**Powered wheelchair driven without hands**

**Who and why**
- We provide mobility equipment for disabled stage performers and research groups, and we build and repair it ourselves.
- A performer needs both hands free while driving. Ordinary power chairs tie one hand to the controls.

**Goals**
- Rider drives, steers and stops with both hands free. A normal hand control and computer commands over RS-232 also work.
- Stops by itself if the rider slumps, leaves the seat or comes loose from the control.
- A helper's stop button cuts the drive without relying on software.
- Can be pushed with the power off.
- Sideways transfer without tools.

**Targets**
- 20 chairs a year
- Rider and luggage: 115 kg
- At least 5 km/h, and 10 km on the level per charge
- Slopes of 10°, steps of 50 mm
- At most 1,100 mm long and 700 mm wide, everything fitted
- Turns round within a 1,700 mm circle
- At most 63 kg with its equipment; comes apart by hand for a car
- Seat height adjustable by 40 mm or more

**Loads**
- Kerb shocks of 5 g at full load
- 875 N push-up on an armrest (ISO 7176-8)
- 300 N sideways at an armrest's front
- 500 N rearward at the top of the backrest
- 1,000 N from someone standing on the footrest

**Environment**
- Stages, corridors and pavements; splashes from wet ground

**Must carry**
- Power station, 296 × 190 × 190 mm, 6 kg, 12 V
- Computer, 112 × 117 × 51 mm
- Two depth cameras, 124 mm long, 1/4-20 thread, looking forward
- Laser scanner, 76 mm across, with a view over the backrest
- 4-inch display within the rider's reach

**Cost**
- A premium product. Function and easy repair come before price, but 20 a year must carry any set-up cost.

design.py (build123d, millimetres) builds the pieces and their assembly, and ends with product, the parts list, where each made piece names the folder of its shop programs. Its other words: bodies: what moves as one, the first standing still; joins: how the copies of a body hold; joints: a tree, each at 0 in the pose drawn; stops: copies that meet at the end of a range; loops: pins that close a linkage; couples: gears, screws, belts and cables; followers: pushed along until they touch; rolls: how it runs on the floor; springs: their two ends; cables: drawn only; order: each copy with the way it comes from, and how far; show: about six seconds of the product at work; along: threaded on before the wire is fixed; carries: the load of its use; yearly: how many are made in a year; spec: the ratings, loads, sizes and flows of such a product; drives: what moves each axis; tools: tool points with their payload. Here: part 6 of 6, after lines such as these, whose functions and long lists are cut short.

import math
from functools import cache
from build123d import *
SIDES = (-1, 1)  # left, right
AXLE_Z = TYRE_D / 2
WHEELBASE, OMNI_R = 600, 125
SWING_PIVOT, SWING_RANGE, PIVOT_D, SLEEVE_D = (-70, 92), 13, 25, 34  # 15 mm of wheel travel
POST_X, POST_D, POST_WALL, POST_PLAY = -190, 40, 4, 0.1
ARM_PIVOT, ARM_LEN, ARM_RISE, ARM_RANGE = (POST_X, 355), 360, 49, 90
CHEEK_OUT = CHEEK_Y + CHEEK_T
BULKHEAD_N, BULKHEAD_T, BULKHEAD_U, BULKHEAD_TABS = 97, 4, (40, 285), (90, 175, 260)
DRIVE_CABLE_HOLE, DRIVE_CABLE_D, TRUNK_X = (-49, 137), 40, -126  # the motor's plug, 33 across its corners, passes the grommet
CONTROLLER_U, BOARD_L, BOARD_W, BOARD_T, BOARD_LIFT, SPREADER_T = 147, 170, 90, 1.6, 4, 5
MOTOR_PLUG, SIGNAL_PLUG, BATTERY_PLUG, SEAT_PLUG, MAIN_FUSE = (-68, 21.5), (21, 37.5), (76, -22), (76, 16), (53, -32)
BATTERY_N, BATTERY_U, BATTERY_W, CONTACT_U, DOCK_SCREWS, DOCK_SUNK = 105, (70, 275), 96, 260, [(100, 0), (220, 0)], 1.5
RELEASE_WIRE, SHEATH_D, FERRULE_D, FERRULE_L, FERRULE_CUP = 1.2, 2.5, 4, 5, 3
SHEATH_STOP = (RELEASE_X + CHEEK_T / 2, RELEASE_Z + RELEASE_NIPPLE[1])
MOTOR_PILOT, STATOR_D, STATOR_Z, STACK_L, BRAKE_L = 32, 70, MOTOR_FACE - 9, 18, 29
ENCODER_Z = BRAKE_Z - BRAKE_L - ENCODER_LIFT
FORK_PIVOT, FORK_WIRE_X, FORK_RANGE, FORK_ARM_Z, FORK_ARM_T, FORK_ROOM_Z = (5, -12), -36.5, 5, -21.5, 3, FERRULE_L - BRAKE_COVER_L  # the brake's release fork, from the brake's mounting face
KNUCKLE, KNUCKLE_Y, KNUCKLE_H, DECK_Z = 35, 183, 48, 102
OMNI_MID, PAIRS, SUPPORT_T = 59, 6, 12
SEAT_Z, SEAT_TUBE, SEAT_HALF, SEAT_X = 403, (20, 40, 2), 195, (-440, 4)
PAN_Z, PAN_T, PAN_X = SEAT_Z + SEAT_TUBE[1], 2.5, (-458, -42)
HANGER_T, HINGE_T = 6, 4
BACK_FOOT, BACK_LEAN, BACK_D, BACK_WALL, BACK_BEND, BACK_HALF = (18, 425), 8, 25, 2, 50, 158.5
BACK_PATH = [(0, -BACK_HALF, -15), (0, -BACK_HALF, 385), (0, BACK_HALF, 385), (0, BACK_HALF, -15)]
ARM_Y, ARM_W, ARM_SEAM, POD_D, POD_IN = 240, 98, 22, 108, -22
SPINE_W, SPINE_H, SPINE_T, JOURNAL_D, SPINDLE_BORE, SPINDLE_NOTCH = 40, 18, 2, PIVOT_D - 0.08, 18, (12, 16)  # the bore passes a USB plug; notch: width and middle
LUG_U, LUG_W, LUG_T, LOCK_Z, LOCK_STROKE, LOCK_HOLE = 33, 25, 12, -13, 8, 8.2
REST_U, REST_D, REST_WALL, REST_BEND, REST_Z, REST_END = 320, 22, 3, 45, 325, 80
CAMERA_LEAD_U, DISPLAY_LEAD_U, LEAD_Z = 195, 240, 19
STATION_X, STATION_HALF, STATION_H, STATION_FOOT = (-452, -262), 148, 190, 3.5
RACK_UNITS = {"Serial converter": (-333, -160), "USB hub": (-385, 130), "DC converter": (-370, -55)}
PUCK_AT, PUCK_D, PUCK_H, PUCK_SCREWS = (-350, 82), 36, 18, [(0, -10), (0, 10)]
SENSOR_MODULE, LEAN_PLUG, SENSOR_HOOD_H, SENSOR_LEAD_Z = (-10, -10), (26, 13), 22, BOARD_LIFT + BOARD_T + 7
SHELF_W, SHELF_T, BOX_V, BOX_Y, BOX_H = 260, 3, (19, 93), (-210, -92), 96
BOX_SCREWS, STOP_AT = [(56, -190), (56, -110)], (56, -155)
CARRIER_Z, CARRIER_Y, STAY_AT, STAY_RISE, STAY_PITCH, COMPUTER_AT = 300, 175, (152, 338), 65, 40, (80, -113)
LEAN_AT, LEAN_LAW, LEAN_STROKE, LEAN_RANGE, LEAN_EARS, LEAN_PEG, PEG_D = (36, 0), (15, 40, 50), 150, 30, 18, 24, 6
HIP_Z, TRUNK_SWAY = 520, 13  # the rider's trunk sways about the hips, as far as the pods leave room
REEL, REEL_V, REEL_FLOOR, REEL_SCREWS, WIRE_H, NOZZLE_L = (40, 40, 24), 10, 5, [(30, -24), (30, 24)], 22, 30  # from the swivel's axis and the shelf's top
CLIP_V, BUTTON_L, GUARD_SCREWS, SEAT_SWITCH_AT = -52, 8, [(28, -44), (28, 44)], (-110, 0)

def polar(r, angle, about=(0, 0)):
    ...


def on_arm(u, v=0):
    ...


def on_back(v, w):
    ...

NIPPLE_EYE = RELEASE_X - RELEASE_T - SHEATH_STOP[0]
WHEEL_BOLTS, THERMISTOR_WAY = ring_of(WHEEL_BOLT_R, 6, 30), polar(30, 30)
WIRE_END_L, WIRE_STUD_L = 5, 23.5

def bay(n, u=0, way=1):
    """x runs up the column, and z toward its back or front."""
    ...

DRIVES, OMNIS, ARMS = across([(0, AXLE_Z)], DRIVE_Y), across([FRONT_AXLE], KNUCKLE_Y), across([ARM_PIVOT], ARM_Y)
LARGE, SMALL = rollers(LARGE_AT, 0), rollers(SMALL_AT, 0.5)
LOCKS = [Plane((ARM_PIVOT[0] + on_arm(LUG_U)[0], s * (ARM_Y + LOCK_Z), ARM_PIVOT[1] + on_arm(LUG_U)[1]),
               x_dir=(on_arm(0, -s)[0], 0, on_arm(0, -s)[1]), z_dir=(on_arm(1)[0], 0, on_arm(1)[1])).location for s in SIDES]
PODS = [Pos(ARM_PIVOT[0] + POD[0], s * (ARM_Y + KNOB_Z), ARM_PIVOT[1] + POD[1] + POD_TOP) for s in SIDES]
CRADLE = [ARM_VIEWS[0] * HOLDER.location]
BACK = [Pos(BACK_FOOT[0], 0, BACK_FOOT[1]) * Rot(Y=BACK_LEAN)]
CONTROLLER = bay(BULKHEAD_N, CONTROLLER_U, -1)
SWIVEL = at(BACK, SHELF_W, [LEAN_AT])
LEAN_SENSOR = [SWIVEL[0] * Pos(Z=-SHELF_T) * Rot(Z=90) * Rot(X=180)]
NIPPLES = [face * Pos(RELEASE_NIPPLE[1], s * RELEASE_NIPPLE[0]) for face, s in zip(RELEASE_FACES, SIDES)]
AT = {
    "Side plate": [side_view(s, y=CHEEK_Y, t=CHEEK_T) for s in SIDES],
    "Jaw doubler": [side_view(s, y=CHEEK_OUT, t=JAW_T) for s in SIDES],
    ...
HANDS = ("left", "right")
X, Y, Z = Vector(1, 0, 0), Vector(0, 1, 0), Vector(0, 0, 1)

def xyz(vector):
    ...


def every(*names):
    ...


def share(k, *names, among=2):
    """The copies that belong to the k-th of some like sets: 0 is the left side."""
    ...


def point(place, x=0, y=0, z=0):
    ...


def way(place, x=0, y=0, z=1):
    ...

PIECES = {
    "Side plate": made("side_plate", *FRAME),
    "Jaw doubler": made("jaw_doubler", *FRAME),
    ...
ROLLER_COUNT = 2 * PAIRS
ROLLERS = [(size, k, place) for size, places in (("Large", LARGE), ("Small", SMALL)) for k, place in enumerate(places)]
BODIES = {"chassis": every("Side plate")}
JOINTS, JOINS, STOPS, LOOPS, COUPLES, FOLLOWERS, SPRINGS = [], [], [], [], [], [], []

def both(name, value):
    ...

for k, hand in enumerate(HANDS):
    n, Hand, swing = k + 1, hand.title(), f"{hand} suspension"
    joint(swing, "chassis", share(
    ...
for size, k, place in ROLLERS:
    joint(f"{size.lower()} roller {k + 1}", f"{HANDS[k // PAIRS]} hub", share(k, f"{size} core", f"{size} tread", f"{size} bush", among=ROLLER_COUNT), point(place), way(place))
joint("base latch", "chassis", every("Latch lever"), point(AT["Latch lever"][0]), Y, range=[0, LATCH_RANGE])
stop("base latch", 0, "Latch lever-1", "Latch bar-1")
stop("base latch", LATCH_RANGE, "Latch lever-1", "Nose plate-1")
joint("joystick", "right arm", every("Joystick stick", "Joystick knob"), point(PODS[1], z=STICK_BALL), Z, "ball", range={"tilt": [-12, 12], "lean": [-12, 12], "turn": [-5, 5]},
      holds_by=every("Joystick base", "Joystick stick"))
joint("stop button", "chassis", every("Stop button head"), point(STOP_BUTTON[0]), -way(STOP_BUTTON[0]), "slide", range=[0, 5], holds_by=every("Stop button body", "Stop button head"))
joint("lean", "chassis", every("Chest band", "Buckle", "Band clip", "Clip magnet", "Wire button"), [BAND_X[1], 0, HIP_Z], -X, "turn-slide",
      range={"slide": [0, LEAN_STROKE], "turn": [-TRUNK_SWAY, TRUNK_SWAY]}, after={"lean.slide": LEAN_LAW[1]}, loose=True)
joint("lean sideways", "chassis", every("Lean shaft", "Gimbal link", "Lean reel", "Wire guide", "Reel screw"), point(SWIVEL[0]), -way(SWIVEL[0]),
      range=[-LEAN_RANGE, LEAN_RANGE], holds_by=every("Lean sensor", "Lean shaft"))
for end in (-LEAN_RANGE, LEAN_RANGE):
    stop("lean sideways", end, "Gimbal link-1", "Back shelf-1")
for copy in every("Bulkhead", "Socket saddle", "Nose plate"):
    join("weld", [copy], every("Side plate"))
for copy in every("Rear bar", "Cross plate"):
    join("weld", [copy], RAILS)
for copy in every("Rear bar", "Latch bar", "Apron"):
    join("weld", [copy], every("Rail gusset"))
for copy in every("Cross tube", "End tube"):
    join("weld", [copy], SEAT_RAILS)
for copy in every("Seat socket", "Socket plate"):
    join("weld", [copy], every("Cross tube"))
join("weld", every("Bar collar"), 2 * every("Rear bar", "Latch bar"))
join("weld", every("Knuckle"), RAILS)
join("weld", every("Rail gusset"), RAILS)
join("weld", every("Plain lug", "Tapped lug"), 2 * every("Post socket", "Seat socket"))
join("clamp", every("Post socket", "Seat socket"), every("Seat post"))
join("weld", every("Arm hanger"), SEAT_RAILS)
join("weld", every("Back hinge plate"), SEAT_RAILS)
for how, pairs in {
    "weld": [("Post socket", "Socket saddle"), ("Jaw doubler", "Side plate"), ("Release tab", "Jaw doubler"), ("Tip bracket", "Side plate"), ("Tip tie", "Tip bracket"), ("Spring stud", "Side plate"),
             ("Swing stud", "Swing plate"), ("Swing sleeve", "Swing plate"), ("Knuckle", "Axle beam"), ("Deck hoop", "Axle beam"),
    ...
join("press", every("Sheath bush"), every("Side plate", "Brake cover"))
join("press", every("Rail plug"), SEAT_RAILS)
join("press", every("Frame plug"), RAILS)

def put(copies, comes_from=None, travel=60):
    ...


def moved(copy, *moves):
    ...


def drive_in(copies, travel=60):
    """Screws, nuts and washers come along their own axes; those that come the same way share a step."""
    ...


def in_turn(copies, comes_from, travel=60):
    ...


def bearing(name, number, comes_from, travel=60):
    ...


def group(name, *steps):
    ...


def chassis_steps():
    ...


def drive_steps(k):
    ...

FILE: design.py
def roller_steps(size, k, place):
    n, along = k + 1, way(place)
    steps = [put(f"{size} core-{n}"), put(f"{size} tread-{n}", along, 70), drive_in(share(k, f"{size} bush", among=ROLLER_COUNT)), put(f"{size} axle-{n}", along, 80),
             drive_in(share(k, f"{size} shim", among=ROLLER_COUNT))]
    if size == "Large":
        steps += [put(f"Roller support-{2 * n - 1}", along, 30), put(f"Roller support-{2 * n}", -along, 30)]
    return group(f"{size.lower()} roller set {n}", *steps)


def omni_steps(k):
    hand, n, out = HANDS[k], k + 1, Y * SIDES[k]
    own, numbers = lambda *names: share(k, *names), range(k * PAIRS, n * PAIRS)
    return [
        put(f"{hand.title()} front fender-1", out), drive_in(own("Front fender screw")), put(f"{hand.title()} dome-1", Z, 160), drive_in(own("Dome screw")), put(own("Stub axle"), out),
        *[roller_steps(*roller) for roller in ROLLERS if roller[1] in numbers],
        group(f"{hand} omni wheel", put(own("Omni hub")), bearing("Hub bearing", 2 * n - 1, -out), put(own("Hub spacer"), out), bearing("Hub bearing", 2 * n, out),
              *[put(f"@large roller set {j + 1}", out) for j in numbers], drive_in(own("Support screw")),
              *[put(f"@small roller set {j + 1}", way(SMALL[j], 0, 1, 0)) for j in numbers], drive_in(own("Axle screw"), 40)),
        put(f"@{hand} omni wheel", out, 80), in_turn(own("Hub washer", "Hub nut", "Omni cover", "Centre cap"), out)]


def front_base_steps():
    return [
        put("Service hatch-1", -Z, 30), drive_in(every("Hatch screw"), 30),  # once both drives are plugged in from below
        *omni_steps(0), *omni_steps(1),
        put("Tray saddle-1", Z), moved("Station tray-1", Z * 45, X * -60, Z * 100), drive_in(every("Tray screw"), 30),
        put(every("Power station", "Station vent"), Z, 200), put("Station strap-1", Z, 250), drive_in(every("Strap washer")), drive_in(every("Strap screw"))]


def arm_steps(k):
    hand, out = HANDS[k], Y * SIDES[k]
    own = lambda *names: share(k, *names)
    return [
        put(own("Arm boss"), out), drive_in(own("Boss screw"), 30), drive_in(own("Arm bush"), 30), put(own("Arm stop"), out),
        put(f"@{hand} arm frame", out, 70), in_turn(own("Arm wave washer", "Arm washer", "Arm circlip"), -out, 20),
        group(f"{hand} plunger", put(own("Lock body", "Lock pin")), put(own("Lock nut"), -way(LOCKS[k]), 30)), put(f"@{hand} plunger", way(LOCKS[k]), 30),
        put(f"{hand.title()} arm panel-1", out), drive_in(own("Panel screw"), 25), put(own("Camera spacer"), out), put(own("Depth camera", "Camera window"), out), drive_in(own("Camera screw"), 30)]


def arm_frame_steps(k):
    hand, out = HANDS[k], Y * SIDES[k]
    own = lambda *names: share(k, *names)
    control = [put(every("Joystick base", "Joystick stick"), Z), drive_in(own("Control screw")), put("Joystick knob-1", Z)] if k else [put("Keypad-1", Z), drive_in(own("Control screw"))]
    return group(f"{hand} arm frame", put(own("Arm core")), in_turn(own("Arm spindle", "Armrest tube", "Arm spine"), out, 70), put(own("Lock lug"), -out), put(own("Armrest plug"), X),
                 put(f"{hand.title()} arm shell-1", -out), put(own("Camera bracket"), -out), drive_in(own("Bracket screw")), *control)


def seat_steps():
    up, rear, cradle = way(BACK[0]), way(BACK[0], 1, 0, 0), way(CRADLE[0])
    return [
        arm_frame_steps(0), arm_frame_steps(1),
        group("rack", put("Rack shelf-1"), put(every(*RACK_UNITS), Z), put("Motion sensor-1", -Z), drive_in(every("Unit screw")[:8]), put(every("Board spacer")[6:], Z), put("Sensor board-1", Z),
              in_turn(every("Sensor gasket", "Sensor hood"), Z),  # once the board's leads are plugged in
              drive_in(every("Sensor grommet"), 10), drive_in(every("Sensor board screw")), drive_in(every("Sensor board nut"))),
        group("rear carrier", put("Carrier-1"), put("Carrier stay-1", -Y), put("Carrier stay-2", Y), drive_in(every("Stay screw")), put("Computer-1", Z), drive_in(every("Unit screw")[8:])),
        group("stop station", put("Stop box-1"), put(every("Stop button body", "Stop button head"), up), moved("Stop button nut-1", up * -50, Y * -90), put("Stop box lid-1", -Y), drive_in(every("Lid screw"))),
        group("scanner mast", put("Mast-1"), put("Scanner bracket-1", up), drive_in(every("Mast bolt")), drive_in(every("Mast nut")), put(every("Mast cap", "Scanner"), up), drive_in(every("Scanner screw"))),
        group("back electronics", put("Back shelf-1"), put("Trunk grommet-2", up), put("@stop station", up), drive_in(every("Stop box screw")),
              put(every("Lean sensor", "Lean shaft"), -up), drive_in(every("Lean sensor screw")), put("Gimbal link-1", up), put("Lean reel-1", up), drive_in(every("Reel screw", "Wire guide")),
              put("Lean guard-1", up), drive_in(every("Guard screw")), put("@scanner mast", up), drive_in(every("Profile screw")[2:])),
        group("band", put("Buckle-1"), [{"put": ["Chest band-1"], "in_place": "threaded"}], put("Band clip-1", X), in_turn(every("Clip magnet", "Wire button"), rear)),
        group("seat", put("Socket plate-1"), put("Seat socket-1", Z, 80), put(["Plain lug-2", "Tapped lug-2"], -X), put(every("Cross tube"), Z), put("Left seat rail-1", -Y), put(every("End tube"), Z), put("Right seat rail-1", Y),
              put("Arm hanger-1", -Y), put("Arm hanger-2", Y), put(every("Back hinge plate"), Z), put(every("Rail plug")[::2], -X), put(every("Rail plug")[1::2], X),
              drive_in(every("Seat pin")), drive_in(every("Seat lever"), 35), put("Seat connector-1", -Z), drive_in(every("Seat connector nut")),
              *arm_steps(0), *arm_steps(1),
              put(every("Rack post"), -Z), drive_in(every("Rack sleeve", "Belt sleeve")), drive_in(every("Rack bolt")), drive_in(every("Rack nut")), put("@rack", -Z), drive_in(every("Profile screw")[:2]),
              moved("Seat pan-1", Z * 25, X * -500), drive_in(every("Pan screw")), put("Seat switch-1", Z), put("Back frame-1", up, 120), drive_in(every("Back plug"), 85), put("@rear carrier", X, 100), drive_in(every("Back bolt")), drive_in(every("Back nut"), 20),
              put("Left hinge cover-1", -Y), put("Right hinge cover-1", Y), drive_in(every("Hinge cover screw")), put("Back plate-1", -rear), drive_in(every("Back plate screw")),
              put("Bag-1", X, 250), drive_in(every("Bag screw")), put("@back electronics", rear, 100), drive_in(every("Shelf screw"))),
        put("@seat", Z, 160), put("Cushion-1", Z, 80), put("Back pad-1", -rear),
        put("Lap belt-1", Z, 250), drive_in(every("Belt bolt"), 40), drive_in(every("Belt nut"), 30),
        put("Articulated arm-1", X, 200), drive_in(every("Clamp screw"), 18), put(every("Arm pad"), Z), put("Display cradle-1", cradle), drive_in(every("Cradle screw")), put("Display-1", cradle),
        moved("@band", rear * -25, Z * 200), moved("Battery-1", way(CONTROLLER[0]) * -76, way(CONTROLLER[0], -1, 0, 0) * 110, X * 200)]


ORDER = [step for steps in (*chassis_steps(), *drive_steps(0), *drive_steps(1), *front_base_steps(), *seat_steps()) for step in steps]



def cable(d, *route, finish="black rubber", bend=5):
    """Straight runs between points, joined by bends of up to so many diameters; a body's name stands before the points that it carries, and a number before those that it bends."""
    bodies, points, bends, body = [], [], [], "chassis"
    for item in route:
        if isinstance(item, str):
            body = item
        elif isinstance(item, int):
            bend = item
        else:
            bends.append(bend)
            bodies.append(body)
            points.append(Vector(*item))
    runs = [b - a for a, b in zip(points, points[1:])]
    ways = [run.normalized() for run in runs]
    tangents = [0] + [math.tan(math.radians(a.get_angle(b)) / 2) for a, b in zip(ways, ways[1:])] + [0]
    through = [(bodies[0], points[0], ways[0])]
    for k in range(1, len(runs)):
        r = min(bends[k] * d, *[(runs[j].length - 1) / (tangents[j] + tangents[j + 1] + 1e-9) for j in (k - 1, k)])
        before, after = ways[k - 1], ways[k]
        if tangents[k] < 0.03:
            through.append((bodies[k], points[k], (before + after).normalized()))
            continue
        middle = points[k] + (after - before).normalized() * r * (math.hypot(1, tangents[k]) - 1)
        arc = [(points[k] - before * r * tangents[k], before), (middle, (before + after).normalized()), (points[k] + after * r * tangents[k], after)]
        through += [(bodies[k], *place) for place in arc[::1 if tangents[k] > 0.4 else 2]]
    through.append((bodies[-1], points[-1], ways[-1]))
    return {"d": d, "finish": finish, "through": [[name, xyz(place), xyz(heading)] for name, place, heading in through]}


def on(place, *points):
    return [point(place, *p) for p in points]


def hank(plane, r, corners, pitch):
    """Spare length, coiled about the plane's normal; it begins along the plane's x."""
    return [plane.from_local_coords((*polar(r * math.sqrt(2), 90 * k - 45), pitch * k / 4)) for k in range(corners)]


def from_plug(plug, s=1, rise=40, beside=0, straight=26):
    """Out of a socket of the controller board."""
    return on(AT["Controller board"][0], *[(plug[0], s * plug[1] + beside, BOARD_T + z) for z in (0, straight, rise)])


def to_drive(d, k, plug, rise, passage, port, reach):
    """From the controller through the side plate, and into a port of the drive unit."""
    s = SIDES[k]
    return cable(d, *from_plug(plug, s, rise)[::2], *[(x, s * y, z) for x, y, z in passage], f"{HANDS[k]} suspension", *on(AT[port][k], (0, 0, reach), (0, 0, -5)), bend=3)


def in_arm(k, *points):
    """Points (u, v, z) of an arm."""
    return [(ARM_PIVOT[0] + on_arm(u, v)[0], SIDES[k] * (ARM_Y + z), ARM_PIVOT[1] + on_arm(u, v)[1]) for u, v, z in points]


def through_boss(k, lane, inner, side):
    """Through the arm's spindle in one of three lanes, out of its notch, and round to one side of the spine."""
    u, v, z = ((-2, 3.6, 21), (2, 0, 23), (-2, -3.6, 17))[lane]
    return [*in_arm(k, (u, v, inner - ARM_Y)), f"{HANDS[k]} arm", *in_arm(k, (u, v, z), (-36, v, z), (-24, side * 34, z), (20, side * 39, z))]


def from_seat_connector(x, y, z):
    return [(TRUNK_X + x, y, SEAT_Z + 9), (TRUNK_X + x, y, z)]


def on_unit(name, *points):
    return on(AT[name][0], *points)


def to_sensor_board(y, socket):
    """Down behind the backrest and forward under the seat."""
    return [*on(BACK[0], (0, y, 190), (0, y, -33)), (-270, y, 392), *on_unit("Sensor board", *[(LEAN_PLUG[0], socket * LEAN_PLUG[1], z) for z in (39, BOARD_T)])]


# Rails
#   25.3 V, 28 A at full speed up 10 degrees, limited to 30 A: battery pack, fuse F1 (40 A) and relay K1, to both bridges, and through F3 and F4 (1 A) to the brakes
#     K1 closes only once the processor has charged the capacitors behind it, through Q20, the resettable fuse F5 and a resistor; it gives up after 0.7 s
#     the six capacitors bear 24 A of ripple; a suppressor diode clamps them, and at 32 V the bridges shut and the brakes fall in
#   12 V 0.5 A: U1, behind F2 and Q18 and ahead of the relay, for the gate drivers and for the relay's coil; the keypad's switch works Q18 with under 3.3 V
#   3.3 V 0.5 A: U2, for the microcontroller, current amplifiers, RS-232 driver, encoders, joystick and keypad
#   12 V 10 A: power station, for the computer (5 A) and the DC converter
#   5 V 5 A: DC converter, through the USB hub to cameras, display, serial converter and sensor board
# What reaches what
#   battery: J1, two cores of 4 mm2
#   each motor (22 A rated; 58 A for 5 s at a crawl, which is 13 A from the pack): three half bridges, J2 and J3, 3 x 2.5 mm2
#   each brake (0.5 A), its release switch, the encoder (SPI) and the motor's thermistor: J4 and J5, twelve cores; the hand release is a Bowden cable
#   stop button: feeds the relay's coil, the gates of Q16 and Q17, and the AND gates U5 and U6 on the gate drivers' shutdown pins,
#     so that it cuts the bridges twice over and lets the brakes fall in; J8 and the seat trunk
#   joystick (two channels an axis, each pulled out of range if its core breaks), keypad and the RS-232 port: J8 and the seat trunk, which parts at the seat connector
#   angle sensor, reel and seat switch: J1 to J3 of the sensor board; sensor board, motion sensor, cameras and display: USB hub; hub and scanner: computer
CABLES = [cable(3.6, *on(bay(BULKHEAD_N, CONTACT_U, -1)[0], (0, s * 5, 5), (0, s * 5, 50.6)), *from_plug(BATTERY_PLUG, beside=s * 3.6)[::-1], finish=finish)
          for s, finish in zip(SIDES, ("red plastic", "black plastic"))]
for k, s in enumerate(SIDES):
    x, z = SHEATH_STOP
    sheath = ["chassis", point(AT["Sheath bush"][k], z=FERRULE_CUP), (x, s * 12, z), (FORK_WIRE_X, s * 12, AXLE_Z), f"{HANDS[k]} suspension", point(AT["Sheath bush"][k + 2], z=FERRULE_CUP)]
    CABLES += [
        to_drive(6.5, k, MOTOR_PLUG, 50, [(-55, 16, 124), (-55, CHEEK_OUT, 124)], "Lead sleeve", 25),
        to_drive(6, k, SIGNAL_PLUG, 36, [((-51, -46)[k], 55, 131)], "Brake grommet", (27, 30)[k]),
        cable(1.5, f"{HANDS[k]} suspension", *on(DRIVES[k], (*THERMISTOR_WAY, STATOR_Z - STACK_L - 5), (*THERMISTOR_WAY, ENCODER_Z - 5), (*polar(10, 30), ENCODER_Z - BOARD_T - 0.7)), bend=3),
        # the release wire runs along the motor's axis at both ends, with one wide loop between the side plates that follows the suspension
        cable(SHEATH_D, *sheath, bend=12),
        cable(RELEASE_WIRE, f"{HANDS[k]} release", point(NIPPLES[k], z=NIPPLE_EYE), *sheath, f"{HANDS[k]} brake fork", point(AT["Wire end"][k], z=-WIRE_END_L), finish="steel", bend=25),
        cable(3.5, *from_seat_connector(-3, s * 4, 430), (TRUNK_X - 3, s * 50, 430), (TRUNK_X - 3, s * 60, 385), *through_boss(k, 0, 120, 1),
              *in_arm(k, (70, 40, 12), (260, 40, 12), (325, 39, 12), (355, 4.4, 9)), *on(PODS[k], (0, 0, -36), (0, 0, -22))),
        cable(3.5, *on_unit("USB hub", (22, 10 + s * 30, 12), (58 + s * 4, 10 + s * 30, 12)), *([(-282, 190, 366), 10, *hank(Plane((-281, 232, 332), x_dir=Y, z_dir=-X), 34, 11, -4), 5, (-262, 150, 340)] if k else [(-310, 80, 388), (-275, -60, 388), (-255, -130, 358)]), *through_boss(k, 1, 150, 1),
              *in_arm(k, (120, 39, 21), (CAMERA_LEAD_U, 28, LEAD_Z), (CAMERA_LEAD_U, 80, LEAD_Z)), *on(AT["Depth camera"][k], (45, s * 36, 14.5), (13, s * 36, 14.5)))]
# The seat trunk and the DC converter's lead each lie in a bow, which pays out when the post is set higher
TRUNK_BOW_Y, TRUNK_BOW_Z, SUPPLY_BOW = (12, -45), (260, 305), 50

CABLES += [
    cable(6.3, *from_plug(SEAT_PLUG, rise=48, straight=23), (TRUNK_X - 10, TRUNK_BOW_Y[0], 227), *[(TRUNK_X - 10, y, TRUNK_BOW_Z[0]) for y in TRUNK_BOW_Y],
          *[(TRUNK_X, y, TRUNK_BOW_Z[1]) for y in (TRUNK_BOW_Y[1], 0)], (TRUNK_X, 0, SEAT_Z - HINGE_T - 42)),
    cable(4, *from_seat_connector(4, 2, 432), (-80, -20, 432), (-62, -60, 394), (*on_back(0, -30)[:1], -130, 394),
          *on(BACK[0], (0, -130, 190), (*STOP_AT, 215), (*STOP_AT, SHELF_W + BOX_H - 47))),
    cable(4, *from_seat_connector(3, -3, 436), (-112, -80, 436), (-125, -110, 380), (-262, -175, 380), *on_unit("Serial converter", (55, -70, 25), (8, -70, 25), (8, -46, 25))),
    cable(3.5, *on_unit("USB hub", (22, -5, 12), (66, -5, 12)), (-300, 88, 388), (-265, -55, 388), (-240, -110, 358), *through_boss(0, 2, 135, -1),
          *in_arm(0, (185, -39, LEAD_Z), (DISPLAY_LEAD_U, -26, LEAD_Z), (DISPLAY_LEAD_U, -72, LEAD_Z), (300, -105, 42)), *on_unit("Display", (90, 20, 7), (50, 20, 7))),
    cable(3.5, *on_unit("USB hub", (-8, -52, 12), (-8, -75, 12)), (-385, -5, 390), (-345, -85, 390), *on_unit("Serial converter", (-12, 48, 41))),
    cable(3, *on_unit("USB hub", (22, -40, SENSOR_LEAD_Z), (40, -40, SENSOR_LEAD_Z)), *on_unit("Sensor board", (SENSOR_MODULE[0], SENSOR_MODULE[1] + 20, SENSOR_LEAD_Z - BOARD_LIFT))),
    cable(4, *on_unit("DC converter", (-22, 36, 8), (-22, 60, 8)), *on_unit("USB hub", (-16, -85, 8), (-16, -52, 8))),
    cable(5, *on_unit("Power station", *[(-273, y - 55, STATION_H + z) for y, z in ((0, 0), (0, 35), (SUPPLY_BOW, 35))]), *on_unit("DC converter", (62, SUPPLY_BOW, 10), (62, 0, 10), (29, 0, 10))),
    cable(5, *on_unit("Power station", *[(-273, -95, STATION_H + z) for z in (0, 21)]), (-245, -112, 344), *hank(Plane((-220, -116, 205), x_dir=-Z, z_dir=-Y), 32, 10, 5.5), (-188, -130, 325),
          (-60, COMPUTER_AT[1], 325), *on_unit("Computer", (-90, 0, 20), (-56, 0, 20)), bend=7),
    cable(3, *on_unit("Motion sensor", (PUCK_D / 2, 0, -11), (38, 0, -11), (38, 28, -11), (38, 28, 22)), *on_unit("USB hub", (22, -20, 19))),
    cable(4, *on_unit("USB hub", (22, 18, 12), (90, 18, 12)), (-240, 100, 380), (-70, 90, 370), (-50, -60, 360), *on_unit("Computer", (-82, 25, 36), (-56, 25, 36))),
    cable(3.5, *on_unit("Scanner", (-38, 0, 9), (-58, 0, 9)), *on(BACK[0], (28, -40, 340), (0, -60, 290), (0, -100, -50)), *on_unit("Computer", (-40, -10, 73), (-40, -10, 51))),
    cable(3, *on(LEAN_SENSOR[0], (0, 0, 16), (0, 0, 50)), *to_sensor_board(40, -1)),
    cable(3, "lean sideways", *on(SWIVEL[0], (REEL_V, 10, 12), (-8, 14, 12)), "chassis", *on(BACK[0], (0, 30, SHELF_W + 12), (0, 70, SHELF_W)), *to_sensor_board(46, 0)),
    cable(1, "lean sideways", point(SWIVEL[0], -NOZZLE_L, 0, WIRE_H), "lean", point(AT["Wire button"][0], z=BUTTON_L), finish="steel"),  # the reel pays it out
    cable(3, (SEAT_SWITCH_AT[0], 70, PAN_Z + PAN_T), (SEAT_SWITCH_AT[0], 70, 392), (-270, 70, 392), *on_unit("Sensor board", *[(*LEAN_PLUG, z) for z in (39, BOARD_T)]))]

product = {
    "name": "Power wheelchair robot with omni wheels and a hands-free control kit",
    "yearly": 20,
    "pieces": PIECES, "bodies": BODIES, "joins": JOINS, "joints": JOINTS, "stops": STOPS, "loops": LOOPS, "couples": COUPLES, "followers": FOLLOWERS, "springs": SPRINGS,
    # 1.25 N m rated and 3.3 N m at the current limit of 58 A, through 29.5 : 1 at 95 %; 3,500 rpm is 5.9 km/h
    # At 188 kg each wheel needs 2.4 N m on the level, 23 on 10 degrees, and 79 to 85 to follow the front wheels up a step of 50 from rest; its brake holds 74
    "drives": [{"joint": f"{hand} wheel", "by": share(k, "Stator", "Rotor"), "rated": 35, "peak": 92, "speed": 710, "brake": True} for k, hand in enumerate(HANDS)],
    "rolls": {"along": [-1, 0, 0],
              "wheels": [[f"{hand} wheel", f"Tyre-{k + 1}"] for k, hand in enumerate(HANDS)] + [[f"{hand} hub", *share(k, "Large tread", "Small tread")] for k, hand in enumerate(HANDS)]},
    "tools": [{"on": "Seat pan-1", "at": [POST_X, 0, PAN_Z], "payload_kg": 115}],
    "carries": [{"on": ["Seat pan-1"], "newtons": 1130}],
    "cables": CABLES,
    "order": ORDER,
    "show": [{"move": {"lean.slide": LEAN_LAW[1], **both("suspension", SWING_RANGE / 2)}, "seconds": 0.5},
             {"move": {"roll": 700, **both("suspension", 0)}, "seconds": 1.5},
             {"move": {"lean.slide": LEAN_LAW[1] - 5, "lean.turn": TRUNK_SWAY, "lean sideways": 19, **{name: 180 for name in BODIES if "roller" in name}}, "seconds": 0.6},
             {"move": {"lean.slide": LEAN_LAW[0], "lean.turn": 0, "lean sideways": 0}, "seconds": 0.4},
             {"move": {"lean.slide": LEAN_LAW[1]}, "seconds": 0.3},
             {"move": {"roll": 0}, "seconds": 1.4},
             {"move": {"lean.slide": 0, **both("arm lock", LOCK_STROKE)}, "seconds": 0.3},
             {"move": both("arm", ARM_RANGE), "seconds": 0.8},
             {"move": both("arm", 0), "seconds": 0.8},
             {"move": both("arm lock", 0), "seconds": 0.2}],
    "spec": {"grams": 63000, "size": [1097, None, None], "volts": 25.3,
             "loads": [{"on": "Armrest tube-2", "newtons": 875, "way": xyz((0, *polar(1, -75))), "at": point(AT["Arm pad"][1], 10, 0, REST_D / 2)},  # the rider pushes up, ISO 7176-8
                       {"on": "Arm spine-2", "newtons": 300, "way": [0, 1, 0], "at": point(AT["Arm spine"][1], REST_U - REST_D, 0, SPINE_H)},  # and braces against the pod
                       {"on": "Back frame-1", "newtons": 500, "way": [1, 0, 0], "at": point(BACK[0], -BACK_D / 2, 0, BACK_PATH[1][2])},
                       {"on": "Axle beam-1", "newtons": 1000, "way": [0, 0, -1], "at": [-WHEELBASE, 0, DECK_Z]}]},  # someone stands on the deck
}
